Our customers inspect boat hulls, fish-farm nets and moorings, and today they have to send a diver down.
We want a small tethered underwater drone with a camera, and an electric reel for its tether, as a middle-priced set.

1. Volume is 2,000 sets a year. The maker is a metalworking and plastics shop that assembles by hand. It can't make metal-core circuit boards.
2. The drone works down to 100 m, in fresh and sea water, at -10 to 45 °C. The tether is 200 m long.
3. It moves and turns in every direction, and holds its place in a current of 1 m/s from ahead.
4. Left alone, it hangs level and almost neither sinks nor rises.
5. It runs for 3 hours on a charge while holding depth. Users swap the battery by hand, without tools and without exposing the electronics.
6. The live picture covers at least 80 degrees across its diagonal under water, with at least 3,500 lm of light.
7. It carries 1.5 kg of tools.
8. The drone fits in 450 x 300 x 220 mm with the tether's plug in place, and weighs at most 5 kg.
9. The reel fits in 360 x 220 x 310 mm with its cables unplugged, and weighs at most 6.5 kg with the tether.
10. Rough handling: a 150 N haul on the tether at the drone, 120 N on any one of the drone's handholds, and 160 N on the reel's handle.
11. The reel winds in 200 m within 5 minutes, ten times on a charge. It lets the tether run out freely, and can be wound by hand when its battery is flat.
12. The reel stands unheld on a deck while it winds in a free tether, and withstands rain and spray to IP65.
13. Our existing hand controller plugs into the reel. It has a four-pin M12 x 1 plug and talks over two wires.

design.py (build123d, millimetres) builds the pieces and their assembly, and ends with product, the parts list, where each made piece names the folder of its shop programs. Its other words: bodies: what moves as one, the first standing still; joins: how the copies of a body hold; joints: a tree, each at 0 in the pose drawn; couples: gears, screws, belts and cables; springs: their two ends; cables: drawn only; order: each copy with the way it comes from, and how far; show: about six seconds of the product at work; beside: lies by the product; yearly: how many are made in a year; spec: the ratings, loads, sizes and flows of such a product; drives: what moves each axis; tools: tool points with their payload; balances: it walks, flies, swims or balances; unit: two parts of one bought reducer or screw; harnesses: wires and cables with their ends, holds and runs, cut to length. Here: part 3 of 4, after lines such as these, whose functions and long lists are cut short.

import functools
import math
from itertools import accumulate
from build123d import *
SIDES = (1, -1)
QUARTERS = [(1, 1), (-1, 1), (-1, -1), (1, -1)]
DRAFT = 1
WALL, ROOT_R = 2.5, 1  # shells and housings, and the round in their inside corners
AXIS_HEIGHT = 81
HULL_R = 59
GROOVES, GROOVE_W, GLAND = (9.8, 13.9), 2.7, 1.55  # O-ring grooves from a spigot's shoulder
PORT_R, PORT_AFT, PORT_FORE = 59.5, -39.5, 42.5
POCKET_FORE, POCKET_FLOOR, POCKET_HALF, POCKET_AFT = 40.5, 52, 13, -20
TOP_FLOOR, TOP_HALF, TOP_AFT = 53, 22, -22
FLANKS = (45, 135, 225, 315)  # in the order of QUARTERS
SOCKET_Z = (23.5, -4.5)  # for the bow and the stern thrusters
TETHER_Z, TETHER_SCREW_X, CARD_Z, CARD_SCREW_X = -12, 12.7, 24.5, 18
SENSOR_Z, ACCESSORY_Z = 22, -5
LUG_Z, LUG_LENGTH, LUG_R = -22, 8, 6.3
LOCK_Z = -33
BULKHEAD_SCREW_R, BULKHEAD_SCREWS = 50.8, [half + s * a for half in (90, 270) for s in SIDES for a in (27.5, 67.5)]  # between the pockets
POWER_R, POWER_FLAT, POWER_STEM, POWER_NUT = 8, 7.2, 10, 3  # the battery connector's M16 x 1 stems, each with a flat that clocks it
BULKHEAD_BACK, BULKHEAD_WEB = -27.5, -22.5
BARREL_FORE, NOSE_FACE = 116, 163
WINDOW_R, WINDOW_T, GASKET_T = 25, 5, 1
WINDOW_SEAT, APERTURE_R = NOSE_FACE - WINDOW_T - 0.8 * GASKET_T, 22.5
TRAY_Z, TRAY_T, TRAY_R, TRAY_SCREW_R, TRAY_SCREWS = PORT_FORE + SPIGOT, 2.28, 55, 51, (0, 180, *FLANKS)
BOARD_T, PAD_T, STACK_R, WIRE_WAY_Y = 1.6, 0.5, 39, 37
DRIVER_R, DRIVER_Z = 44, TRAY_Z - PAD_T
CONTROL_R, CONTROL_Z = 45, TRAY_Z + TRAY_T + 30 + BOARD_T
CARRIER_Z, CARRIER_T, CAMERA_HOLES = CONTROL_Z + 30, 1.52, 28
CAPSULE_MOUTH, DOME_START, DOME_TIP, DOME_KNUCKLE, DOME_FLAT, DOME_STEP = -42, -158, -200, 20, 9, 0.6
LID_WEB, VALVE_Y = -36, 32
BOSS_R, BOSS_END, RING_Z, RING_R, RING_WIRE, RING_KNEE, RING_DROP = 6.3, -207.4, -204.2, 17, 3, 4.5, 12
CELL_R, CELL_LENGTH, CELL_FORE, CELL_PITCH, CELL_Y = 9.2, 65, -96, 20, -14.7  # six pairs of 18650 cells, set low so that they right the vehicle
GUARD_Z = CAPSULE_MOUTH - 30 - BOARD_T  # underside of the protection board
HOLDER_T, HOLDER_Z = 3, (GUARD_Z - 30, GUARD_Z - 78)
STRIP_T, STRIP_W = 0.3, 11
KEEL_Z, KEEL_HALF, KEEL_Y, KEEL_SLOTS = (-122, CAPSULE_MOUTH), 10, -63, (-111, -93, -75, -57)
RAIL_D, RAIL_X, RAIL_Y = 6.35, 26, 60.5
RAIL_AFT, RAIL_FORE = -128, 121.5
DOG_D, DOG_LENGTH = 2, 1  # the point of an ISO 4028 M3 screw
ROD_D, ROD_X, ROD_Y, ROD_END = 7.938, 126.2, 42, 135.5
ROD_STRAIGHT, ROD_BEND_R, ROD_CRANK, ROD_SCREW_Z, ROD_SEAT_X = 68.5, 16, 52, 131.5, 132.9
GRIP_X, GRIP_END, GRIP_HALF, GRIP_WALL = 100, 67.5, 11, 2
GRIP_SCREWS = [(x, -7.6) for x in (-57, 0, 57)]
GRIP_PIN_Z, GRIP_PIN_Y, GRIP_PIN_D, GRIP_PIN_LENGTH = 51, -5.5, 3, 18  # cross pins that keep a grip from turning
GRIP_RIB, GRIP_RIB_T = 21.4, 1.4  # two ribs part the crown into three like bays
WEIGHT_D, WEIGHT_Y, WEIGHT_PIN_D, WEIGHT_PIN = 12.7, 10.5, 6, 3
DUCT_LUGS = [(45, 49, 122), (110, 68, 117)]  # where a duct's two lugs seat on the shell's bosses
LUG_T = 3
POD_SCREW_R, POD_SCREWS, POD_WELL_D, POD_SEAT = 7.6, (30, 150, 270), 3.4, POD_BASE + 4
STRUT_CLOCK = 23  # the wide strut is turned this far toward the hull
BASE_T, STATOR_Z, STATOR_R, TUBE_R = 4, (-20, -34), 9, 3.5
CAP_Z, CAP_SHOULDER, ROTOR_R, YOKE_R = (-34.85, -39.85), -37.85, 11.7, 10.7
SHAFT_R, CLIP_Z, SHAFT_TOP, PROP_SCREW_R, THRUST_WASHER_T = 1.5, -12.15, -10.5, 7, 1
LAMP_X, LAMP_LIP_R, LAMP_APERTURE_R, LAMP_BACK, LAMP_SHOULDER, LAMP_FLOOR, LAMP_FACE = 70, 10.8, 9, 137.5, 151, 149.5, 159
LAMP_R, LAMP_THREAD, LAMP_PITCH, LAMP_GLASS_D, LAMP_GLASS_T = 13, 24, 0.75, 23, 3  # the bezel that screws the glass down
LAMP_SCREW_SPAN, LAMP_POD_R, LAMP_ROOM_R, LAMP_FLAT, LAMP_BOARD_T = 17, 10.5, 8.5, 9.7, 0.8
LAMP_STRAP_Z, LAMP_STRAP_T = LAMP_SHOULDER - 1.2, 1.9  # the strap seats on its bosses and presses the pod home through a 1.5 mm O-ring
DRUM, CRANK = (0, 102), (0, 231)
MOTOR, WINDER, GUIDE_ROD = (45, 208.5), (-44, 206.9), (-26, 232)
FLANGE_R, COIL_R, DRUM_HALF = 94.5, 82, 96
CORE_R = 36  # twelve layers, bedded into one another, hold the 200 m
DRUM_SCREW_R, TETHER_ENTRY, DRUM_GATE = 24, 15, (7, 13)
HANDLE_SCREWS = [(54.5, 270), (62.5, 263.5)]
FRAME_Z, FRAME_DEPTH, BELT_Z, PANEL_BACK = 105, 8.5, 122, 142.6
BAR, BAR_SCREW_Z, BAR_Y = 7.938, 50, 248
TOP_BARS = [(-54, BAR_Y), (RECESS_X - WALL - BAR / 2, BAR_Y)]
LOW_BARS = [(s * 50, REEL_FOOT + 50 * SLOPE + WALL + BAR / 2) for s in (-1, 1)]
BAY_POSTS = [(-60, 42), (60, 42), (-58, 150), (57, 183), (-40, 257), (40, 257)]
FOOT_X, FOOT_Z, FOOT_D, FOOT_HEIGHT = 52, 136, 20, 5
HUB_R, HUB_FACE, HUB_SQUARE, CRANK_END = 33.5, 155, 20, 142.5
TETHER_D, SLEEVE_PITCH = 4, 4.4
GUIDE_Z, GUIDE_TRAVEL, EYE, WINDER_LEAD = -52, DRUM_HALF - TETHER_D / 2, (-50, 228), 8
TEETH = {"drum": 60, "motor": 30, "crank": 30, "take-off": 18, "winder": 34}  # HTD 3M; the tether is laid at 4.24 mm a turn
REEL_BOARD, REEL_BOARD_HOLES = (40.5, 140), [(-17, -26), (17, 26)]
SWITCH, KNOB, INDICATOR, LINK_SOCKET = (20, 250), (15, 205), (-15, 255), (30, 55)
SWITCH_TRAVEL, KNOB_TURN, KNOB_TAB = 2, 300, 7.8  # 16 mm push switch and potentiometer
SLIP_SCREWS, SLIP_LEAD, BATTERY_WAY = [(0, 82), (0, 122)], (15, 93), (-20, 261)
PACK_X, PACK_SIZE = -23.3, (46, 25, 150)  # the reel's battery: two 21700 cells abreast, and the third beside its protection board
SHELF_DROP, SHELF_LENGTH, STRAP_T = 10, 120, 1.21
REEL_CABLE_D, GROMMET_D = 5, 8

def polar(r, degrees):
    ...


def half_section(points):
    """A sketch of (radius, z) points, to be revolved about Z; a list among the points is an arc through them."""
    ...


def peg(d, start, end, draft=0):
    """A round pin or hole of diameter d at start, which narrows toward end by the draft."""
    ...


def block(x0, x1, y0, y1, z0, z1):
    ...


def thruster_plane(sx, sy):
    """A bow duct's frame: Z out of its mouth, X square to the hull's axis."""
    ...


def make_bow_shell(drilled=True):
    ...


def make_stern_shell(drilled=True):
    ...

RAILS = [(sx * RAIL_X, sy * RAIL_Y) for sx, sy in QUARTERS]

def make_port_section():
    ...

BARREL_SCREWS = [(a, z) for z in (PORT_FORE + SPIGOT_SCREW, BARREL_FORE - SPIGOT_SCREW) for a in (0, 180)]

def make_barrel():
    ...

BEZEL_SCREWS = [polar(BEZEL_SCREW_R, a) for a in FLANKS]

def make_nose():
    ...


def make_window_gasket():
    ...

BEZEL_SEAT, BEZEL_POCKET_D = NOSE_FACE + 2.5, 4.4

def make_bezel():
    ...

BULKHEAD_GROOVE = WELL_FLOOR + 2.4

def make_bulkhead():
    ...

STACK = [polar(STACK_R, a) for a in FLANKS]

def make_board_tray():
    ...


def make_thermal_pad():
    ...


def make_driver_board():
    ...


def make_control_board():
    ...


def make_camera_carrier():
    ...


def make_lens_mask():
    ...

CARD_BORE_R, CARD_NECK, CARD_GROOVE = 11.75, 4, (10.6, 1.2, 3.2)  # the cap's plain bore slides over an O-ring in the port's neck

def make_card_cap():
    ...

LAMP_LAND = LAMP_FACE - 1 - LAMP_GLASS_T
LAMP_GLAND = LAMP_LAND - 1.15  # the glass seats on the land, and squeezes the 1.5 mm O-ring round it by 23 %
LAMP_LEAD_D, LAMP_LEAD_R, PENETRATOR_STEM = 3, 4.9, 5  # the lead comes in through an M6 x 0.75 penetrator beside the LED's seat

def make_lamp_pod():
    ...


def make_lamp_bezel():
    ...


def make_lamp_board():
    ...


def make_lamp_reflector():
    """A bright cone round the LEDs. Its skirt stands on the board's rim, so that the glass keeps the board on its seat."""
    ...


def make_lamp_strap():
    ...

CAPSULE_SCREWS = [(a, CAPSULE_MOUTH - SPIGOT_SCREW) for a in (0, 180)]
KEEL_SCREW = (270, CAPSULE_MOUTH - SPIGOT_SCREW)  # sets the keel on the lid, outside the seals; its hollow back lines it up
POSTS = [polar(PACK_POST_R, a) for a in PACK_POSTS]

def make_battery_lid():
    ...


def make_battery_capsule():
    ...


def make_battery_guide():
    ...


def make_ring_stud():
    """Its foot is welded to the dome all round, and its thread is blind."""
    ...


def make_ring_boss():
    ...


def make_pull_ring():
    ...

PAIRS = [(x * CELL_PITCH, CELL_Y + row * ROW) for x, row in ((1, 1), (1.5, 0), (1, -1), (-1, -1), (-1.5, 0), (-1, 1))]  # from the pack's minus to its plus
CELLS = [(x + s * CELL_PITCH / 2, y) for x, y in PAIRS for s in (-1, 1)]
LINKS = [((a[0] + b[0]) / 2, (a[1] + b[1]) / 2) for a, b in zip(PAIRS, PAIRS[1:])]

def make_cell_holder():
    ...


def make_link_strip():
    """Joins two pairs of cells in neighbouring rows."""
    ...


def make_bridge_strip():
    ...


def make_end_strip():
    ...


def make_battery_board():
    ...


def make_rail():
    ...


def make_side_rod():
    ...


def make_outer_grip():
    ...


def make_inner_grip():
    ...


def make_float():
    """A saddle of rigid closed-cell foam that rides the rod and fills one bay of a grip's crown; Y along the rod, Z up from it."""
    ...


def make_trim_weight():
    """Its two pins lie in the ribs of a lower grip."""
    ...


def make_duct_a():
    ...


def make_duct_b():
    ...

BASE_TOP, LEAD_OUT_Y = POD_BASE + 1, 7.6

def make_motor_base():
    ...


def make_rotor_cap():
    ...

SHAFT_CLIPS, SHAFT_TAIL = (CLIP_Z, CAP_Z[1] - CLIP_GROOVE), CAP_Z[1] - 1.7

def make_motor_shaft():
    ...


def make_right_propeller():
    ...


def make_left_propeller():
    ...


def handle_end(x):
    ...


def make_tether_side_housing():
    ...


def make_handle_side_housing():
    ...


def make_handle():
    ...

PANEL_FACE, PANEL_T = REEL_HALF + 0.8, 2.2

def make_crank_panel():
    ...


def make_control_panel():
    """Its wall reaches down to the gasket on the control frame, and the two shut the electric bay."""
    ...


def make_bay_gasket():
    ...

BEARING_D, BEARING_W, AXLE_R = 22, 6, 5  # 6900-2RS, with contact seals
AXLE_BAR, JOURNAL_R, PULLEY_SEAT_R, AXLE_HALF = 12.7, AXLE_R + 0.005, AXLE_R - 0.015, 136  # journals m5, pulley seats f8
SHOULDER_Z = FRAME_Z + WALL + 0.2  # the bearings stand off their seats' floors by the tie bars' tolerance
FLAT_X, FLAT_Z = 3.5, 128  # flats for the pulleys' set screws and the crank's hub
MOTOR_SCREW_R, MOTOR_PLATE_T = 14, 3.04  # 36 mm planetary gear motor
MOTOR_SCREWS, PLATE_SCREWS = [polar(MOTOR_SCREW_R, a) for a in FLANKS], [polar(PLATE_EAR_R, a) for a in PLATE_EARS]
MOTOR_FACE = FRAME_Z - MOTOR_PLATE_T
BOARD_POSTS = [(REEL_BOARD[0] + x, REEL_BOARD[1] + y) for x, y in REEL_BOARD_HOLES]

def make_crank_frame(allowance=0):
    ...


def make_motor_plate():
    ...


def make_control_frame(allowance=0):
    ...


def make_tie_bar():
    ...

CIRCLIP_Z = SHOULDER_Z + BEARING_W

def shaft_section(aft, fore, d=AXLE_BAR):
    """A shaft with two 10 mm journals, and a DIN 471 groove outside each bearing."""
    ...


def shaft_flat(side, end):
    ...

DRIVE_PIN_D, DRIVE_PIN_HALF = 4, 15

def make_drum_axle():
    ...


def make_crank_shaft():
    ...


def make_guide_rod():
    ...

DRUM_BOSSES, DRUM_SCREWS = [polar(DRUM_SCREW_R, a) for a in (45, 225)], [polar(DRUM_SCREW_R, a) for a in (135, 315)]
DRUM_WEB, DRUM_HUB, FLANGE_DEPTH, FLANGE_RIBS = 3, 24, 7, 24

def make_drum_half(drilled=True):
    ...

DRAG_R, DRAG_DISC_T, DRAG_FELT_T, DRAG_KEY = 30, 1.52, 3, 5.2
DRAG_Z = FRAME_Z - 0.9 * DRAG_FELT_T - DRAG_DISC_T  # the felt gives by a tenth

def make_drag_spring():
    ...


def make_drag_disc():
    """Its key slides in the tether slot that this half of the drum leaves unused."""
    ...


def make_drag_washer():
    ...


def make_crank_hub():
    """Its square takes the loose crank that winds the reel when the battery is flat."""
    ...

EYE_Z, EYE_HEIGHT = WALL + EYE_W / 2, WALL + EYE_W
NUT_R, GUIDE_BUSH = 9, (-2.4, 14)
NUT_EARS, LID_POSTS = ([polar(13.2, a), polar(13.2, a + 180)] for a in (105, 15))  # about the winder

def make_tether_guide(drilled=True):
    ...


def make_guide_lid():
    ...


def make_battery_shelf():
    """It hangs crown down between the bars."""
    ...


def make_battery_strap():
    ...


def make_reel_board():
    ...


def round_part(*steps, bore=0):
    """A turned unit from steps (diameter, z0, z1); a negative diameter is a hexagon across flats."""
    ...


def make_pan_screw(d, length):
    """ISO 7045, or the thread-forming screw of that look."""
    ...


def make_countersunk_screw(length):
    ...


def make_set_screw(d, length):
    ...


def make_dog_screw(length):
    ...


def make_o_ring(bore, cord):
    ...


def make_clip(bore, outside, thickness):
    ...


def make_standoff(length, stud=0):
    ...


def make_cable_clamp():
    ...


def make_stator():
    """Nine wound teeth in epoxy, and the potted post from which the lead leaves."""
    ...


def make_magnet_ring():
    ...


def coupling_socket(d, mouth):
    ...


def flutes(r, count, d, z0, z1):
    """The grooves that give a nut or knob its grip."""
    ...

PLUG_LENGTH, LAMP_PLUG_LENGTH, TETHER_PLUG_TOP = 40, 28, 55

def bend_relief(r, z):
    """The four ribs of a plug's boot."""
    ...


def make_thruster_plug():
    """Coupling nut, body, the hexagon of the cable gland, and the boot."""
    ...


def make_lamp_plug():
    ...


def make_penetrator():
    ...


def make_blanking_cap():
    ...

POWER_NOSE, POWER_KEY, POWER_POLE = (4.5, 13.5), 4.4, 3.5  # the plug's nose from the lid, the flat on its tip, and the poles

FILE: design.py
def power_stem(way):
    return round_part((2 * POWER_R, 0, way * POWER_STEM)) - block(-POWER_R, POWER_R, POWER_FLAT, POWER_R, 0, way * POWER_STEM)


def make_power_plug():
    """The nose's chamfer and key bring the poles into line before they touch."""
    root, tip = POWER_NOSE
    with BuildPart() as plug:
        add(round_part((-21, 0, root), (11.7, root, tip)))
        add(block(-6, 6, POWER_KEY, 6, tip - 4.5, tip), mode=Mode.SUBTRACT)
        chamfer(plug.edges().group_by(Axis.Z)[-1], 0.7)
        add(power_stem(-1))
        add([peg(2.6, (s * POWER_POLE, 0, tip), (s * POWER_POLE, 0, tip - 5)) for s in SIDES], mode=Mode.SUBTRACT)
    return plug.part


def make_power_socket():
    mouth, tip = (LID_WEB + z - BULKHEAD_BACK for z in POWER_NOSE)
    with BuildPart() as socket:
        add([round_part((-21, mouth, 0)), power_stem(1)])
        add(peg(12, (0, 0, mouth), (0, 0, tip + 0.5)) - block(-6, 6, POWER_KEY + 0.1, 6, tip - 4.2, tip + 0.5), mode=Mode.SUBTRACT)
        add([peg(2.5, (s * POWER_POLE, 0, tip + 0.5), (s * POWER_POLE, 0, tip - 3)) for s in SIDES])
    return socket.part


def make_relief_valve():
    with BuildPart() as valve:
        add(round_part((10, -7, 0), (-14, 0, 3), (12, 3, 7)))
        add([peg(2, (*polar(7, a), 5), (*polar(4, a), 5)) for a in FLANKS] + [peg(5, (0, 0, -7), (0, 0, 0))], mode=Mode.SUBTRACT)
    return valve.part


LOCK_LENGTH = 12


def make_lock_body():
    with BuildPart() as body:
        add(round_part((8, -4.3, 0), (-10, 0, 2.5), (10, 2.5, LOCK_LENGTH), bore=4.04))
        with Locations((0, 0, LOCK_LENGTH)):  # the slot into which the knob drops
            Box(10, 2, 9, mode=Mode.SUBTRACT)
    return body.part


def make_lock_pin():
    top = LOCK_LENGTH + 4
    with BuildPart() as pin:
        add(round_part((4, -8.3, LOCK_LENGTH), (14, LOCK_LENGTH, top)))
        add([*flutes(7, 24, 1.2, LOCK_LENGTH, top), peg(6, (0, 0, top), (0, 0, top - 1.5))], mode=Mode.SUBTRACT)
    return pin.part


def flanged_socket(screw_x, width, steps, mouth):
    with BuildPart() as socket:
        with BuildSketch():
            RectangleRounded(2 * screw_x + 6, width, 6)
            with GridLocations(2 * screw_x, 0, 2, 1):
                Circle(1.4, mode=Mode.SUBTRACT)
        extrude(amount=2)
        add(round_part(*steps))
        add(peg(mouth, (0, 0, 3), (0, 0, 30)), mode=Mode.SUBTRACT)
    return socket.part


CARD_SEAT, CARD_THREAD = 2.5, 9.5


def make_tether_socket():
    return flanged_socket(TETHER_SCREW_X, 16, [(10.9, -9, 0), (16, 2, 5), (14, 5, 13)], 10)


def make_card_port():
    neck, (root, near, far) = 2 * CARD_BORE_R - 0.1, CARD_GROOVE
    steps = [(neck, 0, near), (2 * root, near, far), (neck, far, CARD_NECK), (22, CARD_NECK, CARD_THREAD)]
    return flanged_socket(CARD_SCREW_X, 28, [(17.9, -9, 0), (27, 2, CARD_SEAT), *((d, CARD_SEAT + z0, CARD_SEAT + z1) for d, z0, z1 in steps)], 17)


def make_tether_plug():
    ribs = bend_relief(7.6, TETHER_PLUG_TOP - 14)
    with BuildPart() as plug:
        revolve(half_section([(0, 13), (7, 13), (7, 6), (8.3, 6), (8.3, 21), (6, 22), (6, 26), (7.8, 27), *ribs, (4, TETHER_PLUG_TOP), (0, TETHER_PLUG_TOP)]), Axis.Z)
        add(flutes(8.3, 12, 1.8, 8, 20), mode=Mode.SUBTRACT)
    return plug.part


def make_tether_sleeve():
    """Swaged a tenth into both legs of the loop, so that a haul ends at the stern's hook."""
    with BuildPart() as sleeve:
        with BuildSketch():
            SlotCenterToCenter(SLEEVE_PITCH, TETHER_D + 2.4)
            with GridLocations(SLEEVE_PITCH, 0, 2, 1):
                Circle(0.9 * TETHER_D / 2, mode=Mode.SUBTRACT)
        extrude(amount=6, both=True)
    return sleeve.part


LENS_SHOULDER, LENS_FRONT = 26.5, 31


def make_camera():
    with BuildPart() as camera:
        with BuildSketch():
            RectangleRounded(34, 34, 2)
            with GridLocations(CAMERA_HOLES, CAMERA_HOLES, 2, 2):
                Circle(1, mode=Mode.SUBTRACT)
        extrude(amount=9)
        add(round_part((18, 9, LENS_SHOULDER), (14, LENS_SHOULDER, LENS_FRONT)))
        add(peg(10, (0, 0, LENS_FRONT), (0, 0, LENS_FRONT - 1), 60), mode=Mode.SUBTRACT)
    return camera.part


def make_pulley(teeth, bore):
    """HTD 3M for a 9 mm belt, with a set screw along X."""
    r = teeth * 1.5 / math.pi - 0.38
    with BuildPart() as pulley:
        with BuildSketch(Plane.XY.offset(-5)):
            Polygon(*[polar(r - depth, 360 * k / teeth + math.degrees(u / r)) for k in range(teeth) for u, depth in ((-1.05, 0), (-0.6, 1.28), (0.6, 1.28), (1.05, 0))], align=None)
        extrude(amount=10)
        add(round_part((20, -13.7, -6.2), (2 * r + 4, -6.2, -5), (2 * r + 4, 5, 6.2)))
        add([peg(bore, (0, 0, -14), (0, 0, 7)), peg(4, (0, 0, -10), (12, 0, -10))], mode=Mode.SUBTRACT)
    return pulley.part


def make_winder_pulley():
    """Its rim is driven through a disc spring and friction faces, which slip when something is caught beside the guide."""
    with BuildPart() as pulley:
        add(make_pulley(TEETH["winder"], 10))
        revolve(half_section([(9, -6.2), (14, -6.2), (14, -7), (9, -7.8)]), Axis.Z)
        add(round_part((26, 5.7, 6.2), bore=25), mode=Mode.SUBTRACT)  # rim and hub are one solid
    return pulley.part


def belt_run(wheels):
    """For pulleys (centre, teeth) in anticlockwise order: pitch radius, the angle at which the belt comes, the angle over which it wraps, and the free run that follows."""
    radii, leaves, runs = [teeth * 1.5 / math.pi for _, teeth in wheels], [], []
    for k, (centre, _) in enumerate(wheels):
        way, step = Vector(wheels[(k + 1) % len(wheels)][0]) - Vector(centre), radii[k] - radii[(k + 1) % len(wheels)]
        leaves.append(math.degrees(math.atan2(way.Y, way.X) - math.acos(step / way.length)))
        runs.append(math.sqrt(way.length ** 2 - step ** 2))
    return [(Vector(wheels[k][0]), radii[k], leaves[k - 1], (leaves[k] - leaves[k - 1]) % 360, runs[k]) for k in range(len(wheels))]


def belt_length(wheels):
    return sum(r * math.radians(wrap) + run for _, r, _, wrap, run in belt_run(wheels))


def belt_teeth(wheels):
    """The belt's pitch, and how far along it the first tooth lies when the first pulley has a groove on +X."""
    pitch, (_, r, comes, _, _) = belt_length(wheels) / round(belt_length(wheels) / 3), belt_run(wheels)[0]
    return pitch, r * math.radians(-comes) % pitch


def pulley_turns(wheels):
    """The least turn of each pulley at which its grooves take the belt's teeth."""
    (pitch, s), turns = belt_teeth(wheels), []
    for (_, r, comes, wrap, run), (_, teeth) in zip(belt_run(wheels), wheels):
        turns.append(math.remainder(comes + math.degrees(s % pitch / r), 360 / teeth) if turns else 0)
        s -= r * math.radians(wrap) + run
    return turns


def make_belt(wheels):
    path, length = belt_run(wheels), belt_length(wheels)

    def point(s, out):
        for centre, r, comes, wrap, run in path:
            if s < r * math.radians(wrap):
                return centre + Vector(polar(r + out, comes + math.degrees(s / r)))
            s -= r * math.radians(wrap)
            if s < run:
                return centre + Vector(polar(r + out, comes + wrap)) + Vector(polar(s, comes + wrap + 90))
            s -= run

    pitch, first = belt_teeth(wheels)
    arcs = [Edge.make_three_point_arc(*(centre + Vector(polar(r + 0.8, comes + wrap * t)) for t in (0, 0.5, 1))) for centre, r, comes, wrap, _ in path]
    back = Wire(arcs + [Edge.make_line(arcs[k - 1] @ 1, arcs[k] @ 0) for k in range(len(arcs))])
    teeth = Wire.make_polygon([point((first + k * pitch + u) % length, -0.38 - depth) for k in range(round(length / pitch)) for u, depth in ((-1, 0), (-0.45, 1.15), (0.45, 1.15), (1, 0))])
    with BuildPart() as belt:
        extrude(Face(back, [teeth]), 9, dir=(0, 0, 1))
    return belt.part


DRIVE_BELT = [(DRUM, TEETH["drum"]), (MOTOR, TEETH["motor"]), (CRANK, TEETH["crank"])]
WINDER_BELT = [(DRUM, TEETH["take-off"]), (WINDER, TEETH["winder"])]
SLIP_LENGTH = 24


PLANETARY_GEAR_MOTOR_D = 36  # gearbox diameter
PLANETARY_GEAR_MOTOR_MOTOR = 35.8  # motor diameter
PLANETARY_GEAR_MOTOR_GEAR = 33  # gearbox length, longer with each stage
PLANETARY_GEAR_MOTOR_CAN = 57  # motor length behind it
PLANETARY_GEAR_MOTOR_SHAFT = 8  # shaft diameter
PLANETARY_GEAR_MOTOR_FLAT = 7  # shaft thickness at the flat
PLANETARY_GEAR_MOTOR_CUT = 15  # length of the flat
PLANETARY_GEAR_MOTOR_E = 20  # shaft length from the front face
PLANETARY_GEAR_MOTOR_BOSS = 22  # centring boss diameter
PLANETARY_GEAR_MOTOR_BH = 2.5  # centring boss height
PLANETARY_GEAR_MOTOR_PCD = 28  # bolt circle
PLANETARY_GEAR_MOTOR_N = 4  # tapped holes
PLANETARY_GEAR_MOTOR_MS = 3  # thread of the holes
PLANETARY_GEAR_MOTOR_DEEP = 7  # depth of the holes
CLUTCH_D, CLUTCH_LENGTH, MOTOR_GLAND = 40, 32, 10
MOTOR_TAIL = -CLUTCH_LENGTH - PLANETARY_GEAR_MOTOR_GEAR - PLANETARY_GEAR_MOTOR_CAN - MOTOR_GLAND


def make_reel_clutch():
    """Without current it leaves the output shaft free, so that paying out and the hand crank don't turn the motor."""
    with BuildPart() as clutch:
        with Locations((0, 0, -CLUTCH_LENGTH / 2)):
            Cylinder(CLUTCH_D / 2, CLUTCH_LENGTH)
        chamfer(clutch.edges(), 0.4)
        with Locations((0, 0, PLANETARY_GEAR_MOTOR_BH / 2)):
            Cylinder(PLANETARY_GEAR_MOTOR_BOSS / 2, PLANETARY_GEAR_MOTOR_BH)
        with PolarLocations(PLANETARY_GEAR_MOTOR_PCD / 2, PLANETARY_GEAR_MOTOR_N, 45):
            Cylinder(PLANETARY_GEAR_MOTOR_MS / 2, 2 * PLANETARY_GEAR_MOTOR_DEEP, mode=Mode.SUBTRACT)
        Cylinder(PLANETARY_GEAR_MOTOR_SHAFT / 2 + 0.1, 2 * PLANETARY_GEAR_MOTOR_DEEP, mode=Mode.SUBTRACT)
    return clutch.part


def make_planetary_gear_motor_gearbox():
    back = -CLUTCH_LENGTH - PLANETARY_GEAR_MOTOR_GEAR
    with BuildPart() as box:
        with Locations((0, 0, back + PLANETARY_GEAR_MOTOR_GEAR / 2)):
            Cylinder(PLANETARY_GEAR_MOTOR_D / 2, PLANETARY_GEAR_MOTOR_GEAR)
        chamfer(box.edges(), 0.4)
        with BuildSketch(Plane.XY.offset(-CLUTCH_LENGTH - 8), Plane.XY.offset(back + 2)):
            Circle(PLANETARY_GEAR_MOTOR_D / 2)
            Circle(PLANETARY_GEAR_MOTOR_D / 2 - 0.4, mode=Mode.SUBTRACT)
        extrude(amount=0.5, mode=Mode.SUBTRACT)  # joints of front cover, ring gear and motor flange
    return box.part


def make_planetary_gear_motor_motor():
    end = MOTOR_TAIL + MOTOR_GLAND
    with BuildPart() as motor:
        with Locations((0, 0, end + PLANETARY_GEAR_MOTOR_CAN / 2)):
            Cylinder(PLANETARY_GEAR_MOTOR_MOTOR / 2, PLANETARY_GEAR_MOTOR_CAN)
        fillet(motor.edges().group_by(Axis.Z)[0], PLANETARY_GEAR_MOTOR_MOTOR * 0.03)
        add(round_part((-12, end - 6, end), (9, MOTOR_TAIL, end - 6)))  # cable gland
    return motor.part


def make_planetary_gear_motor_shaft():
    with BuildPart() as shaft:
        with Locations((0, 0, (PLANETARY_GEAR_MOTOR_E - PLANETARY_GEAR_MOTOR_DEEP) / 2)):
            Cylinder(PLANETARY_GEAR_MOTOR_SHAFT / 2, PLANETARY_GEAR_MOTOR_E + PLANETARY_GEAR_MOTOR_DEEP)
        chamfer(shaft.edges().group_by(Axis.Z)[-1], 0.4)
        with Locations((PLANETARY_GEAR_MOTOR_FLAT, 0, PLANETARY_GEAR_MOTOR_E - PLANETARY_GEAR_MOTOR_CUT / 2)):
            Box(PLANETARY_GEAR_MOTOR_SHAFT, PLANETARY_GEAR_MOTOR_SHAFT, PLANETARY_GEAR_MOTOR_CUT, mode=Mode.SUBTRACT)  # the flat
    return shaft.part


def make_reciprocating_screw():
    with BuildPart() as screw:
        revolve(half_section(shaft_section(-AXLE_HALF, AXLE_HALF, 12)), Axis.Z)  # its crossed grooves aren't drawn
        add(shaft_flat(1, -1), mode=Mode.SUBTRACT)
    return screw.part


def make_follower_nut():
    with BuildPart() as nut:
        with BuildSketch():
            Circle(NUT_R + 2)
            SlotCenterPoint((0, 0), NUT_EARS[0], 6)
            with Locations(*NUT_EARS):
                Circle(1.25, mode=Mode.SUBTRACT)
        extrude(amount=-2)
        add(peg(2 * NUT_R, (0, 0, 0), (0, 0, 14)))
        Hole(6.025)
    return nut.part


def make_slip_ring_rotor():
    return round_part((22, 1, SLIP_LENGTH + 8), bore=AXLE_BAR + 0.04) - peg(4, (0, 0, SLIP_LENGTH + 4), (12, 0, SLIP_LENGTH + 4))


def make_slip_ring_stator():
    case = round_part((46, 0, 6), (35, 6, SLIP_LENGTH), bore=22.1)
    return case.cut(*[peg(3, (x - DRUM[0], y - DRUM[1], 0), (x - DRUM[0], y - DRUM[1], 6)) for x, y in SLIP_SCREWS])

def make_tether_coil():
    turns = [[(COIL_R, z + TETHER_D / 2), (COIL_R - 1.3, z + TETHER_D)] for z in range(-DRUM_HALF, DRUM_HALF, TETHER_D)]  # all layers as one solid
    with BuildPart() as coil:
        revolve(half_section([(CORE_R, -DRUM_HALF), (COIL_R - 1.3, -DRUM_HALF), *turns, (CORE_R, DRUM_HALF), (CORE_R - 1, 0)]), Axis.Z)
    return coil.part


POTENTIOMETER_D = 16.5  # body diameter
POTENTIOMETER_DEPTH = 8.5  # body depth behind the panel
POTENTIOMETER_BUSH = 7  # bush thread, major diameter
POTENTIOMETER_BUSH_L = 7  # bush length from the panel's back
POTENTIOMETER_SHAFT = 6  # shaft diameter
POTENTIOMETER_LEN = 15  # shaft's end from the panel's back
POTENTIOMETER_FLATS = []  # flat on a D shaft: thickness left, length
POTENTIOMETER_SPLINES = [18]  # teeth round a splined, split shaft
POTENTIOMETER_SPLINE_L = 7  # length of the splines and the split
POTENTIOMETER_NUT = 10  # nut across flats
POTENTIOMETER_PANEL = 2  # panel thickness for which the nut is drawn
POTENTIOMETER_TAB_Y = 7.8  # locating tab, from the shaft's axis along x
POTENTIOMETER_LUG = 5  # lug spacing
POTENTIOMETER_REACH = 17.5  # lug ends from the shaft's axis
POTENTIOMETER_REAR_LUGS = []  # x of the built-in switch's lugs


def make_potentiometer_body():
    with BuildPart() as body:
        with Locations((0, 0, -POTENTIOMETER_DEPTH / 2)):
            Cylinder(POTENTIOMETER_D / 2, POTENTIOMETER_DEPTH)
        fillet(body.edges().sort_by(Axis.Z)[0], 0.8)
        with Locations((0, -POTENTIOMETER_REACH / 2 + 2.5, -2.6)):  # the track's board, with the lugs riveted on
            Box(3 * POTENTIOMETER_LUG - 1, POTENTIOMETER_REACH - 5, 1.4)
        with Locations(*[(x, -POTENTIOMETER_REACH / 2, -3.55) for x in (-POTENTIOMETER_LUG, 0, POTENTIOMETER_LUG)]):
            Box(2.2, POTENTIOMETER_REACH, 0.5)
        with Locations(*[(x, 1 - POTENTIOMETER_REACH, -3.55) for x in (-POTENTIOMETER_LUG, 0, POTENTIOMETER_LUG)]):
            Cylinder(0.6, 1, mode=Mode.SUBTRACT)
        for x in POTENTIOMETER_REAR_LUGS:  # lugs of the built-in switch
            with Locations((x, 0, -POTENTIOMETER_DEPTH - 2.5)):
                Box(2.2, 0.5, 5)
        with Locations((0, 0, POTENTIOMETER_BUSH_L / 2)):
            Cylinder(POTENTIOMETER_BUSH / 2, POTENTIOMETER_BUSH_L)
        chamfer(body.edges().sort_by(Axis.Z)[-1], 0.3)
        with Locations((POTENTIOMETER_TAB_Y, 0, 0)):
            Box(0.9, 2.4, 2)  # bent from the front plate
        with Locations((0, 0, -1.5)):
            Cylinder(POTENTIOMETER_SHAFT / 2 + 0.06, POTENTIOMETER_BUSH_L + 2, align=(Align.CENTER, Align.CENTER, Align.MIN), mode=Mode.SUBTRACT)
    return body.part


def make_potentiometer_shaft():
    with BuildPart() as shaft:
        with Locations((0, 0, POTENTIOMETER_LEN / 2 - 0.7)):
            Cylinder(POTENTIOMETER_SHAFT / 2, POTENTIOMETER_LEN + 1.4)
        chamfer(shaft.edges().sort_by(Axis.Z)[-1], 0.5)
        for thick, length in POTENTIOMETER_FLATS:
            with Locations((0, thick - POTENTIOMETER_SHAFT / 2 + 5, POTENTIOMETER_LEN - length / 2)):
                Box(10, 10, length, mode=Mode.SUBTRACT)
        for teeth in POTENTIOMETER_SPLINES:
            with Locations((0, 0, POTENTIOMETER_LEN - POTENTIOMETER_SPLINE_L / 2)):
                Box(1, 10, POTENTIOMETER_SPLINE_L, mode=Mode.SUBTRACT)  # the split lets the knob spring on
                with PolarLocations(POTENTIOMETER_SHAFT / 2, teeth, start_angle=180 / teeth):
                    Box(0.5, 0.4, POTENTIOMETER_SPLINE_L, mode=Mode.SUBTRACT)
    return shaft.part


def make_potentiometer_nut():
    with BuildPart() as nut:
        with BuildSketch(Plane.XY.offset(POTENTIOMETER_PANEL)):
            Circle(POTENTIOMETER_NUT / 2 + 0.8)  # washer
        extrude(amount=0.5)
        with BuildSketch(Plane.XY.offset(POTENTIOMETER_PANEL + 0.5)):
            RegularPolygon(POTENTIOMETER_NUT / 2, 6, major_radius=False)
        extrude(amount=2)
        with Locations((0, 0, POTENTIOMETER_PANEL)):
            Cylinder(POTENTIOMETER_BUSH / 2 + 0.03, 10, mode=Mode.SUBTRACT)
    return nut.part


def make_reel_battery():
    with BuildPart() as pack:
        with BuildSketch():
            RectangleRounded(*PACK_SIZE[:2], 8)
        extrude(amount=PACK_SIZE[2] / 2, both=True)
    return pack.part


# ---- Places

ROV = Plane((0, 0, AXIS_HEIGHT), x_dir=(-1, 0, 0), z_dir=(0, 1, 0)).location
ABOUT = Rot(0, 180, 0)
ENDS = [ROV, ROV * ABOUT]
DUCTS = [end * thruster_plane(*q).location for end in ENDS for q in QUARTERS]
HANDS = [sx * sy for _ in ENDS for sx, sy in QUARTERS]
THRUSTERS = [place * Rot(0, 0, hand * STRUT_CLOCK) for place, hand in zip(DUCTS, HANDS)]
REEL = Pos(399, -139, 0) * Rot(0, 0, -13) * Rot(90, 0, 0)
TETHER_STOP = Plane((177, -100, 172), z_dir=(1, 0.1, -0.1)).location
TETHER_SLEEVE = Plane((23, -88, 163), x_dir=(1, -0.8, 0), z_dir=(0.8, 1, 0.3)).location


def on_hull(angle, r, z):
    """A place on the hull with Z pointing outward and X round it."""
    return ROV * Plane((*polar(r, angle), z), x_dir=polar(1, angle + 90), z_dir=polar(1, angle)).location


def grip_place(sx, sy, half):
    return ROV * Plane((sx * GRIP_X, sy * ROD_Y, 0), x_dir=(0, 0, -sx * sy * half), z_dir=(sx * half, 0, 0)).location


SOCKET_ANGLES = [*FLANKS, *(180 - a for a in FLANKS)]
SOCKETS = [on_hull(a, POCKET_FLOOR, SOCKET_Z[k // 4]) for k, a in enumerate(SOCKET_ANGLES)]
TETHER_SOCKET, CARD_PORT = on_hull(90, TOP_FLOOR, TETHER_Z), on_hull(90, TOP_FLOOR, CARD_Z)
SENSOR, ACCESSORY = on_hull(270, POCKET_FLOOR, SENSOR_Z), on_hull(270, POCKET_FLOOR, ACCESSORY_Z)
LOCKS = [on_hull(a, PORT_R, LOCK_Z) for a in (0, 180)]
LAMPS = [ROV * Pos(-s * LAMP_X, 0, 0) * Rot(0, 0, 90 * s) for s in SIDES]
PENETRATORS = [place * Pos(0, -LAMP_LEAD_R, LAMP_BACK) * ABOUT for place in LAMPS]
LAMP_SOCKETS = [on_hull(a, POCKET_FLOOR, SOCKET_Z[0]) for a in (180, 0)]
LUG_SCREWS = [ROV * Plane((sx * RAIL_X, sy * (RAIL_Y + RAIL_D / 2), LUG_Z), z_dir=(0, sy, 0)).location for sx, sy in QUARTERS]
CABLE_CLAMPS = [ROV * Pos(s * 27, -5, CAPSULE_MOUTH) for s in SIDES]
CELL_AFT = CELL_FORE - CELL_LENGTH
THERMISTOR = ROV * Pos(CELL_PITCH - CELL_R - 1, CELL_Y, CELL_FORE - 7)
LINK_PLACES = [ROV * Pos(x, y, CELL_FORE if k % 2 else CELL_AFT - STRIP_T) * Rot(0, 0, turn) for k, ((x, y), turn) in enumerate(zip(LINKS, (-30, 30, 0, -30, 30)))]
BARS = [REEL * Pos(*p) for p in TOP_BARS] + [REEL * Pos(x, y) * Rot(0, 0, math.copysign(DRAFT, x) - 90) for x, y in LOW_BARS]
SHELF = REEL * Pos(0, BAR_Y + BAR / 2 + STRAP_T) * Rot(-90, 0, 0)
MOTOR_MOUNT = REEL * Pos(*MOTOR, MOTOR_FACE)
PULLEYS = [REEL * Pos(*c, BELT_Z) * Rot(0, 0, a) * Rot(0 if c == MOTOR else 180, 0, 0) for (c, _), a in zip(DRIVE_BELT, pulley_turns(DRIVE_BELT))]
PULLEYS += [REEL * Pos(*c, -BELT_Z) * Rot(0, 0, a) for (c, _), a in zip(WINDER_BELT, pulley_turns(WINDER_BELT))]
SHAFT_ENDS = [REEL * Pos(*c) * turn for c in (DRUM, CRANK, WINDER) for turn in (Location(), ABOUT)]
CRANK_AXIS, WINDER_AXIS = (REEL * Pos(*belt[-1][0]) * Rot(0, 0, pulley_turns(belt)[-1]) for belt in (DRIVE_BELT, WINDER_BELT))
DRUM_WAY = SHAFT_ENDS[1] * Rot(0, 0, TETHER_ENTRY)
GUIDE = REEL * Pos(0, 0, GUIDE_Z)
GROMMETS = [REEL * Pos(*p, -FRAME_Z) * ABOUT for p in (BATTERY_WAY, MOTOR)]
CONTROLS = [REEL * Pos(*p, -PANEL_FACE) * ABOUT for p in (SWITCH, KNOB, INDICATOR, LINK_SOCKET)]
POTENTIOMETER = CONTROLS[1] * Pos(0, 0, -PANEL_T)
INDICATOR_SEAT, SOCKET_SEAT = (place * Pos(0, 0, 0.8 * GASKET_T) for place in CONTROLS[2:])  # each nut draws its flange down on a rubber seal

if __name__ == "__main__":
    m16x8, m2x6, m25x5, m3x8, m3x10, m3x12, m3x14, m4x10 = (make_pan_screw(*size) for size in ((1.6, 8), (2, 6), (2.5, 5), (3, 8), (3, 10), (3, 12), (3, 14), (4, 10)))
    small_tapper, tapper = make_pan_screw(2.2, 6.5), make_pan_screw(2.9, 9.5)
    sunk_6, sunk_8, lug_screw, pulley_screw = make_countersunk_screw(6), make_countersunk_screw(8), make_dog_screw(4), make_set_screw(4, 6)
    hull_ring, rail, side_rod, outer_grip, inner_grip = make_o_ring(108, 2), make_rail(), make_side_rod(), make_outer_grip(), make_inner_grip()
    flank_socket, thruster_plug, power_nut = coupling_socket(12, 8.3), make_thruster_plug(), round_part((-19, 0, POWER_NUT), bore=2 * POWER_R)
    lamp_socket, lamp_plug, penetrator, thrust_washer = coupling_socket(8, 5.5), make_lamp_plug(), make_penetrator(), round_part((8, -THRUST_WASHER_T, 0), bore=3.05)
    duct_a, duct_b, right_propeller, left_propeller = make_duct_a(), make_duct_b(), make_right_propeller(), make_left_propeller()
    motor_base, stator, magnet_ring, rotor_cap, motor_shaft = make_motor_base(), make_stator(), make_magnet_ring(), make_rotor_cap(), make_motor_shaft()
    bush, shaft_clip, circlip = round_part((4.5, -4.25, 0), (7.5, 0, 0.75), bore=3.03), make_clip(2.3, 6, 0.6), make_clip(9.6, 13.4, 1)
    spacer, standoff, lid_standoff, cell_standoff = make_standoff(30), make_standoff(30, 6), make_standoff(30, 3), make_standoff(45, 8)
    lamp_pod, lamp_bezel, lamp_board, lamp_strap, lamp_glass = make_lamp_pod(), make_lamp_bezel(), make_lamp_board(), make_lamp_strap(), round_part((LAMP_GLASS_D, 0, LAMP_GLASS_T))
    lock_body, lock_pin, foam_float, trim_weight, reflector = make_lock_body(), make_lock_pin(), make_float(), make_trim_weight(), make_lamp_reflector()
    cell, cell_holder, link_strip, end_strip = round_part((2 * CELL_R, 0, 63.8), (6.6, 63.8, CELL_LENGTH)), make_cell_holder(), make_link_strip(), make_end_strip()
    cable_clamp, grip_pin = make_cable_clamp(), round_part((GRIP_PIN_D + 0.04, -GRIP_PIN_LENGTH / 2, GRIP_PIN_LENGTH / 2))
    lamp_ring, pod_ring, washer = make_o_ring(19, 1.5), make_o_ring(2 * LAMP_POD_R, 1.5), round_part((7, 0, 0.5), bore=3.2)
    tie_bar, drum_half, foot = make_tie_bar(), make_drum_half(), round_part((FOOT_D, -FOOT_HEIGHT, 0))
    grommet, sealing_washer, short_tapper = round_part((11, -1.5, 0), (GROMMET_D, 0, WALL), (11, WALL, WALL + 1.5), bore=REEL_CABLE_D - 0.3), round_part((6.5, 0, 0.5), bore=2.9), make_pan_screw(2.9, 6.5)
    inner_ring, outer_ring = round_part((13.8, 0, BEARING_W), bore=2 * AXLE_R), round_part((BEARING_D, 0, BEARING_W), bore=13.9)
    assembly = Compound(children=[
        ROV * make_port_section(),  # Port section-1
        ROV * make_barrel(),  # Hull barrel-1
        ROV * make_nose(),  # Hull nose-1
        ROV * make_bezel(),  # Bezel-1
        ROV * Pos(0, 0, WINDOW_SEAT) * make_window_gasket(),  # Window gasket-1
        ROV * Pos(0, 0, NOSE_FACE - WINDOW_T) * round_part((2 * WINDOW_R, 0, WINDOW_T)),  # Camera window-1
        ROV * Pos(0, 0, NOSE_FACE - 1) * make_o_ring(49.5, 1.5),  # Window O-ring-1
        *[ROV * Pos(x, y, BEZEL_SEAT) * m2x6 for x, y in BEZEL_SCREWS],  # Bezel screw
        *[ROV * Pos(0, 0, z + way * g) * hull_ring for z, way in ((PORT_FORE, 1), (BARREL_FORE, -1), (CAPSULE_MOUTH, -1)) for g in GROOVES],  # Hull O-ring
        *[on_hull(a, HULL_R - 0.1, z) * sunk_6 for a, z in BARREL_SCREWS + CAPSULE_SCREWS],  # Hull screw
        ROV * make_bulkhead(),  # Bulkhead-1
        ROV * Pos(0, 0, BULKHEAD_GROOVE) * make_o_ring(84.5, 2),  # Bulkhead O-ring-1
        *[ROV * Pos(*polar(BULKHEAD_SCREW_R, a), BULKHEAD_BACK) * ABOUT * sunk_8 for a in BULKHEAD_SCREWS],  # Bulkhead screw
        ROV * Pos(0, 0, BULKHEAD_BACK) * make_power_socket(),  # Power socket-1
        *[ROV * seat * power_nut for seat in (Pos(0, 0, BULKHEAD_WEB), Pos(0, 0, CAPSULE_MOUTH) * ABOUT)],  # Power nut
        *[place * flank_socket for place in SOCKETS],  # Thruster socket
        *[place * thruster_plug for place in SOCKETS],  # Thruster plug
        *[place * lamp_socket for place in LAMP_SOCKETS],  # Lamp socket
        *[place * lamp_plug for place in LAMP_SOCKETS],  # Lamp plug
        ACCESSORY * flank_socket,  # Accessory socket-1
        ACCESSORY * make_blanking_cap(),  # Blanking cap-1
        SENSOR * (round_part((10, -8, 0), (-14, 0, 4), (11, 4, 7)) - peg(3, (0, 0, 7), (0, 0, 4))),  # Depth sensor-1
        TETHER_SOCKET * make_tether_socket(),  # Tether socket-1
        TETHER_SOCKET * make_tether_plug(),  # Tether plug-1
        TETHER_SLEEVE * make_tether_sleeve(),  # Tether sleeve-1
        TETHER_STOP * (Sphere(8) - Cylinder(TETHER_D / 2, 20)),  # Tether stop-1
        CARD_PORT * make_card_port(),  # Card port-1
        CARD_PORT * Pos(0, 0, CARD_SEAT + sum(CARD_GROOVE[1:]) / 2) * make_o_ring(21, 1.5),  # Cap O-ring-1
        CARD_PORT * Pos(0, 0, CARD_SEAT) * make_card_cap(),  # Card cap-1
        *[place * Pos(s * x, 0, 2) * m25x5 for place, x in ((TETHER_SOCKET, TETHER_SCREW_X), (CARD_PORT, CARD_SCREW_X)) for s in SIDES],  # Flange screw
        ROV * Pos(0, 0, TRAY_Z) * make_board_tray(),  # Board tray-1
        *[ROV * Pos(*polar(TRAY_SCREW_R, a), TRAY_Z + TRAY_T) * m3x8 for a in TRAY_SCREWS],  # Tray screw
        ROV * Pos(0, 0, DRIVER_Z) * make_thermal_pad(),  # Thermal pad-1
        ROV * Pos(0, 0, DRIVER_Z) * ABOUT * make_driver_board(),  # Driver board-1
        *[ROV * Pos(x, y, DRIVER_Z - BOARD_T) * ABOUT * m3x10 for x, y in STACK],  # Driver board screw
        *[ROV * Pos(x, y, TRAY_Z + TRAY_T) * spacer for x, y in STACK],  # Board spacer
        ROV * Pos(0, 0, CONTROL_Z) * ABOUT * make_control_board(),  # Control board-1
        *[ROV * Pos(x, y, CONTROL_Z) * standoff for x, y in STACK],  # Standoff
        ROV * Pos(0, 0, CARRIER_Z) * make_camera_carrier(),  # Camera carrier-1
        *[ROV * Pos(x, y, CARRIER_Z + CARRIER_T) * m3x8 for x, y in STACK],  # Carrier screw
        ROV * Pos(0, 0, CARRIER_Z + CARRIER_T) * make_camera(),  # Camera-1
        *[ROV * Pos(sx * CAMERA_HOLES / 2, sy * CAMERA_HOLES / 2, CARRIER_Z) * ABOUT * m2x6 for sx, sy in QUARTERS],  # Camera screw
        ROV * Pos(0, 0, CARRIER_Z + CARRIER_T + LENS_SHOULDER) * make_lens_mask(),  # Lens mask-1
        *[place * lock_body for place in LOCKS],  # Lock body
        *[place * lock_pin for place in LOCKS],  # Lock pin
        ROV * make_battery_lid(),  # Battery lid-1
        ROV * Pos(0, 0, LID_WEB) * make_power_plug(),  # Power plug-1
        ROV * Pos(0, VALVE_Y, LID_WEB) * make_relief_valve(),  # Relief valve-1
        *[place * cable_clamp for place in CABLE_CLAMPS],  # Cable clamp
        *[ROV * Pos(x, y, CAPSULE_MOUTH) * ABOUT * lid_standoff for x, y in POSTS],  # Lid standoff
        ROV * Pos(0, 0, GUARD_Z + BOARD_T) * ABOUT * make_battery_board(),  # Battery protection board-1
        *[ROV * Pos(x, y, GUARD_Z) * ABOUT * standoff for x, y in POSTS],  # Standoff
        *[ROV * Pos(0, 0, z) * cell_holder for z in HOLDER_Z],  # Cell holder
        *[ROV * Pos(x, y, HOLDER_Z[0] - HOLDER_T) * ABOUT * cell_standoff for x, y in POSTS],  # Holder standoff
        *[ROV * Pos(x, y, HOLDER_Z[1] - HOLDER_T) * ABOUT * m3x8 for x, y in POSTS],  # Holder screw
        *[ROV * (Pos(x, y, CELL_AFT) if k // 2 % 2 else Pos(x, y, CELL_FORE) * ABOUT) * cell for k, (x, y) in enumerate(CELLS)],  # Cell
        *[LINK_PLACES[k] * link_strip for k in (0, 1, 3, 4)],  # Link strip
        LINK_PLACES[2] * make_bridge_strip(),  # Bridge strip-1
        *[ROV * Pos(*PAIRS[k], CELL_FORE) * end_strip for k in (0, 5)],  # End strip
        THERMISTOR * (block(-1, 1.2, -2, 2, 0, 6) - peg(2 * CELL_R, (CELL_R + 1, 0, 0), (CELL_R + 1, 0, 6))),  # Thermistor-1
        ROV * make_battery_capsule(),  # Battery capsule-1
        ROV * make_battery_guide(),  # Battery guide-1
        on_hull(KEEL_SCREW[0], -KEEL_Y - 0.1, KEEL_SCREW[1]) * make_countersunk_screw(10),  # Keel screw-1
        ROV * make_ring_stud(),  # Ring stud-1
        ROV * make_ring_boss(),  # Ring boss-1
        ROV * Pos(0, 0, BOSS_END) * ABOUT * m3x12,  # Boss screw-1
        ROV * Pos(0, 0, RING_Z) * make_pull_ring(),  # Pull ring-1
        ENDS[0] * make_bow_shell(),  # Bow shell-1
        ENDS[1] * make_stern_shell(),  # Stern shell-1
        *[ROV * Pos(x, y) * rail for x, y in RAILS],  # Rail
        *[place * Pos(0, 0, 4 - DOG_LENGTH) * lug_screw for place in LUG_SCREWS],  # Lug set screw
        *[end * Pos(x, y, z + 3) * m3x10 for end, z in zip(ENDS, (RAIL_FORE, -RAIL_AFT)) for x, y in RAILS],  # Rail screw
        *[ROV * Plane((0, sy * ROD_Y, 0), x_dir=(sx, 0, 0), z_dir=(0, 1, 0)).location * side_rod for sx, sy in QUARTERS],  # Side rod
        *[end * Plane((sx * ROD_SEAT_X, sy * ROD_Y, ROD_SCREW_Z), z_dir=(sx, 0, 0)).location * m3x14 for end in ENDS for sx, sy in QUARTERS],  # Rod screw
        *[grip_place(*q, 1) * Pos(s * GRIP_PIN_Z, GRIP_PIN_Y) * Rot(90, 0, 0) * grip_pin for q in QUARTERS for s in SIDES],  # Grip pin
        *[grip_place(*q, 1) * Pos(2 * bay * GRIP_RIB, 0) * Rot(-90, 0, 90) * foam_float for q in QUARTERS[:2] for bay in (-1, 0, 1)],  # Float
        *[grip_place(*q, 1) * Pos(0, WEIGHT_Y) * Rot(0, 90, 0) * trim_weight for q in QUARTERS[2:]],  # Trim weight
        *[grip_place(*q, 1) * outer_grip for q in QUARTERS],  # Outer grip
        *[grip_place(*q, -1) * inner_grip for q in QUARTERS],  # Inner grip
        *[grip_place(*q, -1) * Pos(x, y, 2) * small_tapper for q in QUARTERS for x, y in GRIP_SCREWS],  # Grip screw
        *[place * duct_a for place in DUCTS[::2]],  # Duct A
        *[place * duct_b for place in DUCTS[1::2]],  # Duct B
        *[end * Pos(sx * x, sy * y, z - LUG_T) * ABOUT * tapper for end in ENDS for sx, sy in QUARTERS for x, y, z in DUCT_LUGS],  # Duct screw
        *[place * motor_base for place in THRUSTERS],  # Motor base
        *[place * Pos(*polar(POD_SCREW_R, a), POD_SEAT) * m16x8 for place in THRUSTERS for a in POD_SCREWS],  # Motor screw
        *[place * stator for place in THRUSTERS],  # Thruster stator
        *[place * seat * bush for place in THRUSTERS for seat in (Pos(0, 0, BASE_TOP), Pos(0, 0, STATOR_Z[1]) * ABOUT)],  # Motor bush
        *[place * magnet_ring for place in THRUSTERS],  # Thruster rotor
        *[place * rotor_cap for place in THRUSTERS],  # Rotor cap
        *[place * motor_shaft for place in THRUSTERS],  # Motor shaft
        *[place * Pos(0, 0, CLIP_Z + 0.02) * thrust_washer for place in THRUSTERS],  # Thrust washer
        *[place * Pos(0, 0, z + 0.02) * shaft_clip for place in THRUSTERS for z in SHAFT_CLIPS],  # Shaft clip
        *[place * right_propeller for place in THRUSTERS[::2]],  # Right-hand propeller
        *[place * left_propeller for place in THRUSTERS[1::2]],  # Left-hand propeller
        *[place * Pos(s * PROP_SCREW_R, 0, CAP_Z[1] - 2) * ABOUT * m2x6 for place in THRUSTERS for s in SIDES],  # Hub screw
        *[place * lamp_pod for place in LAMPS],  # Lamp pod
        *[place * penetrator for place in PENETRATORS],  # Lamp penetrator
        *[place * Pos(0, 0, LAMP_FLOOR) * lamp_board for place in LAMPS],  # Lamp board
        *[place * reflector for place in LAMPS],  # Lamp reflector
        *[place * Pos(0, 0, (LAMP_GLAND + LAMP_LAND) / 2) * lamp_ring for place in LAMPS],  # Lamp window O-ring
        *[place * Pos(0, 0, LAMP_LAND) * lamp_glass for place in LAMPS],  # Lamp window
        *[place * lamp_bezel for place in LAMPS],  # Lamp bezel
        *[place * Pos(0, 0, (LAMP_SHOULDER + LAMP_STRAP_Z) / 2) * pod_ring for place in LAMPS],  # Lamp O-ring
        *[place * Pos(0, 0, LAMP_STRAP_Z - LAMP_STRAP_T) * Rot(0, 0, 90) * lamp_strap for place in LAMPS],  # Lamp strap
        *[place * Pos(s * LAMP_SCREW_SPAN, 0, LAMP_STRAP_Z - LAMP_STRAP_T) * ABOUT * tapper for place in LAMPS for s in SIDES],  # Strap screw
        REEL * make_tether_side_housing(),  # Reel housing tether side-1
        REEL * make_handle_side_housing(),  # Reel housing handle side-1
        REEL * make_handle(),  # Reel handle-1
        *[REEL * Pos(x, y) * turn * Pos(0, 0, handle_end(x) + WALL + 0.06) * m3x8 for turn in (Location(), ABOUT) for x, y in HANDLE_SCREWS],  # Handle screw
        *[REEL * Pos(sx * FOOT_X, FOOT_HEIGHT, s * FOOT_Z) * Rot(-90, 0, 0) * foot for sx in (-1, 1) for s in SIDES],  # Reel foot
        REEL * make_crank_panel(),  # Crank panel-1
        REEL * ABOUT * make_control_panel(),  # Control panel-1
        REEL * ABOUT * Pos(0, 0, FRAME_Z + WALL) * make_bay_gasket(),  # Bay gasket-1
        *[REEL * Pos(x, y, -PANEL_FACE) * ABOUT * sealing_washer for x, y in BAY_POSTS],  # Sealing washer
        *[REEL * Pos(x, y, -PANEL_FACE - 0.5) * ABOUT * tapper for x, y in BAY_POSTS],  # Panel screw
        *[place * grommet for place in GROMMETS],  # Grommet
        REEL * make_crank_frame(),  # Crank frame-1
        REEL * ABOUT * make_control_frame(),  # Control frame-1
        *[place * tie_bar for place in BARS],  # Tie bar
        *[place * turn * Pos(0, 0, FRAME_Z + WALL) * m3x10 for turn in (Location(), ABOUT) for place in BARS],  # Frame screw
        *[place * Pos(0, 0, s * BAR_SCREW_Z) * Rot(0, 90 if k else -90, 0) * Pos(0, 0, BAR / 2 + WALL) * m3x8 for k, place in enumerate(BARS) for s in SIDES],  # Housing screw
        *[place * Pos(0, 0, SHOULDER_Z) * outer_ring for place in SHAFT_ENDS],  # Bearing outer ring
        *[place * Pos(0, 0, SHOULDER_Z) * inner_ring for place in SHAFT_ENDS],  # Bearing inner ring
        *[place * Pos(0, 0, CIRCLIP_Z + 0.02) * circlip for place in SHAFT_ENDS],  # Circlip
        REEL * Pos(*DRUM) * make_drum_axle(),  # Drum axle-1
        REEL * Pos(*DRUM) * Rot(0, 90, 0) * Pos(0, 0, -DRIVE_PIN_HALF) * round_part((DRIVE_PIN_D, 0, 2 * DRIVE_PIN_HALF)),  # Drive pin-1
        *[place * drum_half for place in SHAFT_ENDS[:2]],  # Drum half
        *[place * Pos(x, y, 3) * tapper for place in SHAFT_ENDS[:2] for x, y in DRUM_SCREWS],  # Drum screw
        REEL * Pos(*DRUM) * make_tether_coil(),  # Tether coil-1
        REEL * Pos(*DRUM, DRUM_HUB) * make_drag_spring(),  # Drag spring-1
        REEL * Pos(*DRUM, DRAG_Z) * Rot(0, 0, TETHER_ENTRY) * make_drag_disc(),  # Drag disc-1
        REEL * Pos(*DRUM, FRAME_Z - DRAG_FELT_T) * make_drag_washer(),  # Drag washer-1
        REEL * Pos(*DRUM, -FRAME_Z) * make_slip_ring_stator(),  # Slip ring stator-1
        REEL * Pos(*DRUM, -FRAME_Z) * make_slip_ring_rotor(),  # Slip ring rotor-1
        REEL * Pos(AXLE_BAR / 2 + 4, DRUM[1], SLIP_LENGTH + 4 - FRAME_Z) * Rot(0, 90, 0) * make_set_screw(4, 4),  # Slip ring set screw-1
        *[REEL * Pos(x, y, -FRAME_Z - WALL) * ABOUT * m3x8 for x, y in SLIP_SCREWS],  # Slip ring screw
        CRANK_AXIS * make_crank_shaft(),  # Crank shaft-1
        CRANK_AXIS * make_crank_hub(),  # Crank hub-1
        REEL * Pos(*CRANK, CRANK_END + WALL) * m4x10,  # Crank hub screw-1
        MOTOR_MOUNT * make_planetary_gear_motor_motor(),  # Reel motor-1
        MOTOR_MOUNT * make_planetary_gear_motor_gearbox(),  # Reel gearbox-1
        MOTOR_MOUNT * make_reel_clutch(),  # Reel clutch-1
        PULLEYS[1] * Pos(0, 0, MOTOR_FACE - BELT_Z) * make_planetary_gear_motor_shaft(),  # Reel motor shaft-1
        MOTOR_MOUNT * make_motor_plate(),  # Motor plate-1
        *[MOTOR_MOUNT * Pos(x, y, MOTOR_PLATE_T) * m3x8 for x, y in MOTOR_SCREWS],  # Reel motor screw
        *[MOTOR_MOUNT * Pos(x, y, MOTOR_PLATE_T + WALL) * washer for x, y in PLATE_SCREWS],  # Reel motor washer
        *[MOTOR_MOUNT * Pos(x, y, MOTOR_PLATE_T + WALL + 0.5) * m3x8 for x, y in PLATE_SCREWS],  # Motor plate screw
        PULLEYS[0] * make_pulley(TEETH["drum"], 10),  # Drum pulley-1
        PULLEYS[1] * make_pulley(TEETH["motor"], 8),  # Motor pulley-1
        PULLEYS[2] * make_pulley(TEETH["crank"], 10),  # Crank pulley-1
        PULLEYS[3] * make_pulley(TEETH["take-off"], 10),  # Take-off pulley-1
        PULLEYS[4] * make_winder_pulley(),  # Winder pulley-1
        *[place * Pos(6 + (3 if k == 1 else FLAT_X), 0, -10) * Rot(0, 90, 0) * pulley_screw for k, place in enumerate(PULLEYS)],  # Pulley set screw
        REEL * Pos(0, 0, BELT_Z - 4.5) * make_belt(DRIVE_BELT),  # Drive belt-1
        REEL * Pos(0, 0, -BELT_Z - 4.5) * make_belt(WINDER_BELT),  # Winder belt-1
        WINDER_AXIS * make_reciprocating_screw(),  # Reciprocating screw-1
        GUIDE * Pos(*WINDER) * make_follower_nut(),  # Follower nut-1
        GUIDE * make_tether_guide(),  # Tether guide-1
        GUIDE * make_guide_lid(),  # Guide lid-1

        *[GUIDE * Pos(*WINDER) * Pos(x, y, EYE_HEIGHT + WALL) * small_tapper for x, y in LID_POSTS],  # Guide screw
        *[GUIDE * Pos(*WINDER) * Pos(x, y, -2) * ABOUT * small_tapper for x, y in NUT_EARS],  # Follower screw
        REEL * Pos(*GUIDE_ROD) * make_guide_rod(),  # Guide rod-1
        SHELF * Pos(PACK_X, 0) * Rot(180, 0, 0) * make_battery_shelf(),  # Battery shelf-1
        SHELF * Pos(PACK_X, 0, PACK_SIZE[1] / 2 - SHELF_DROP) * Rot(90, 0, 0) * make_reel_battery(),  # Reel battery-1
        SHELF * Pos(PACK_X, 0) * make_battery_strap(),  # Battery strap-1
        *[SHELF * Pos(x, 0, STRAP_T) * m3x10 for x, _ in TOP_BARS],  # Shelf screw
        REEL * Pos(*REEL_BOARD, -FRAME_Z - FRAME_DEPTH) * ABOUT * make_reel_board(),  # Reel board-1
        *[REEL * Pos(x, y, -FRAME_Z - FRAME_DEPTH - BOARD_T) * ABOUT * short_tapper for x, y in BOARD_POSTS],  # Reel board screw
        CONTROLS[0] * (round_part((16, -14, 0), (19, 0, 1.5)) - round_part((13.1, -5, 1.5))),  # Power switch-1
        CONTROLS[0] * round_part((13, SWITCH_TRAVEL - 5, SWITCH_TRAVEL + 0.5)),  # Power button-1
        POTENTIOMETER * make_potentiometer_body(),  # Speed potentiometer-1
        POTENTIOMETER * make_potentiometer_shaft(),  # Potentiometer shaft-1
        CONTROLS[1] * Pos(0, 0, -POTENTIOMETER_PANEL) * make_potentiometer_nut(),  # Potentiometer nut-1
        POTENTIOMETER * (round_part((26, PANEL_T + 1, 18)) - round_part((14, 0, 8), (6, 8, 15))),  # Speed knob-1
        CONTROLS[2] * round_part((11, 0, GASKET_T), bore=8),  # Indicator seal-1
        INDICATOR_SEAT * round_part((8, -12, 0), (11, 0, 1.5)),  # Indicator-1
        CONTROLS[2] * Pos(0, 0, -PANEL_T - 3) * round_part((-11, 0, 3), bore=8),  # Indicator nut-1
        CONTROLS[3] * round_part((16, 0, GASKET_T), bore=12),  # Socket seal-1
        SOCKET_SEAT * round_part((12, -12, 0), (16, 0, 2), (12, 2, 8)),  # Controller socket-1
        CONTROLS[3] * Pos(0, 0, -PANEL_T - 3) * round_part((-15, 0, 3), bore=12),  # Socket nut-1
        SOCKET_SEAT * (round_part((15.5, 3, 30), (9, 30, 38)) - round_part((12, 3, 8))),  # Controller plug-1
    ])


# ---- Product

def at(place, *point):
    return [round(v, 3) for v in (place * Pos(*point)).position] if point else at(place, 0, 0, 0)


def way(place, *direction):
    return [round(v, 6) for v in (place * Pos(*direction)).position - place.position]


def each(name, *span):
    """Copies of a piece: the first so many, or from one number to another."""
    return [f"{name}-{k}" for k in range(span[0] if len(span) > 1 else 1, span[-1] + 1)]


def made(folder, material, finish, **more):
    return {"folder": folder, "material": material, "finish": finish, **more}


def unit(name, material, finish, grams, *threads, **more):
    return {"bought": name, "material": material, "finish": finish, "grams": grams, **({"threads": list(threads)} if threads else {}), **more}


def thread(male, d, pitch, z0, z1, x=0, y=0):
    return {"male": male, "d": d, "pitch": pitch, "from": [x, y, z0], "to": [x, y, z1]}


def a4(sizes, lock="", finish="stainless steel"):
    return {name: {"bought": size + lock, "material": STEEL, "finish": finish} for size, names in sizes.items() for name in names}


def o_ring(size):
    return {"bought": "ORING " + size, "material": "rubber NBR"}


def cross_thread(x0, x1, z):
    return {"male": False, "d": 4, "pitch": 0.7, "from": [x0, 0, z], "to": [x1, 0, z]}
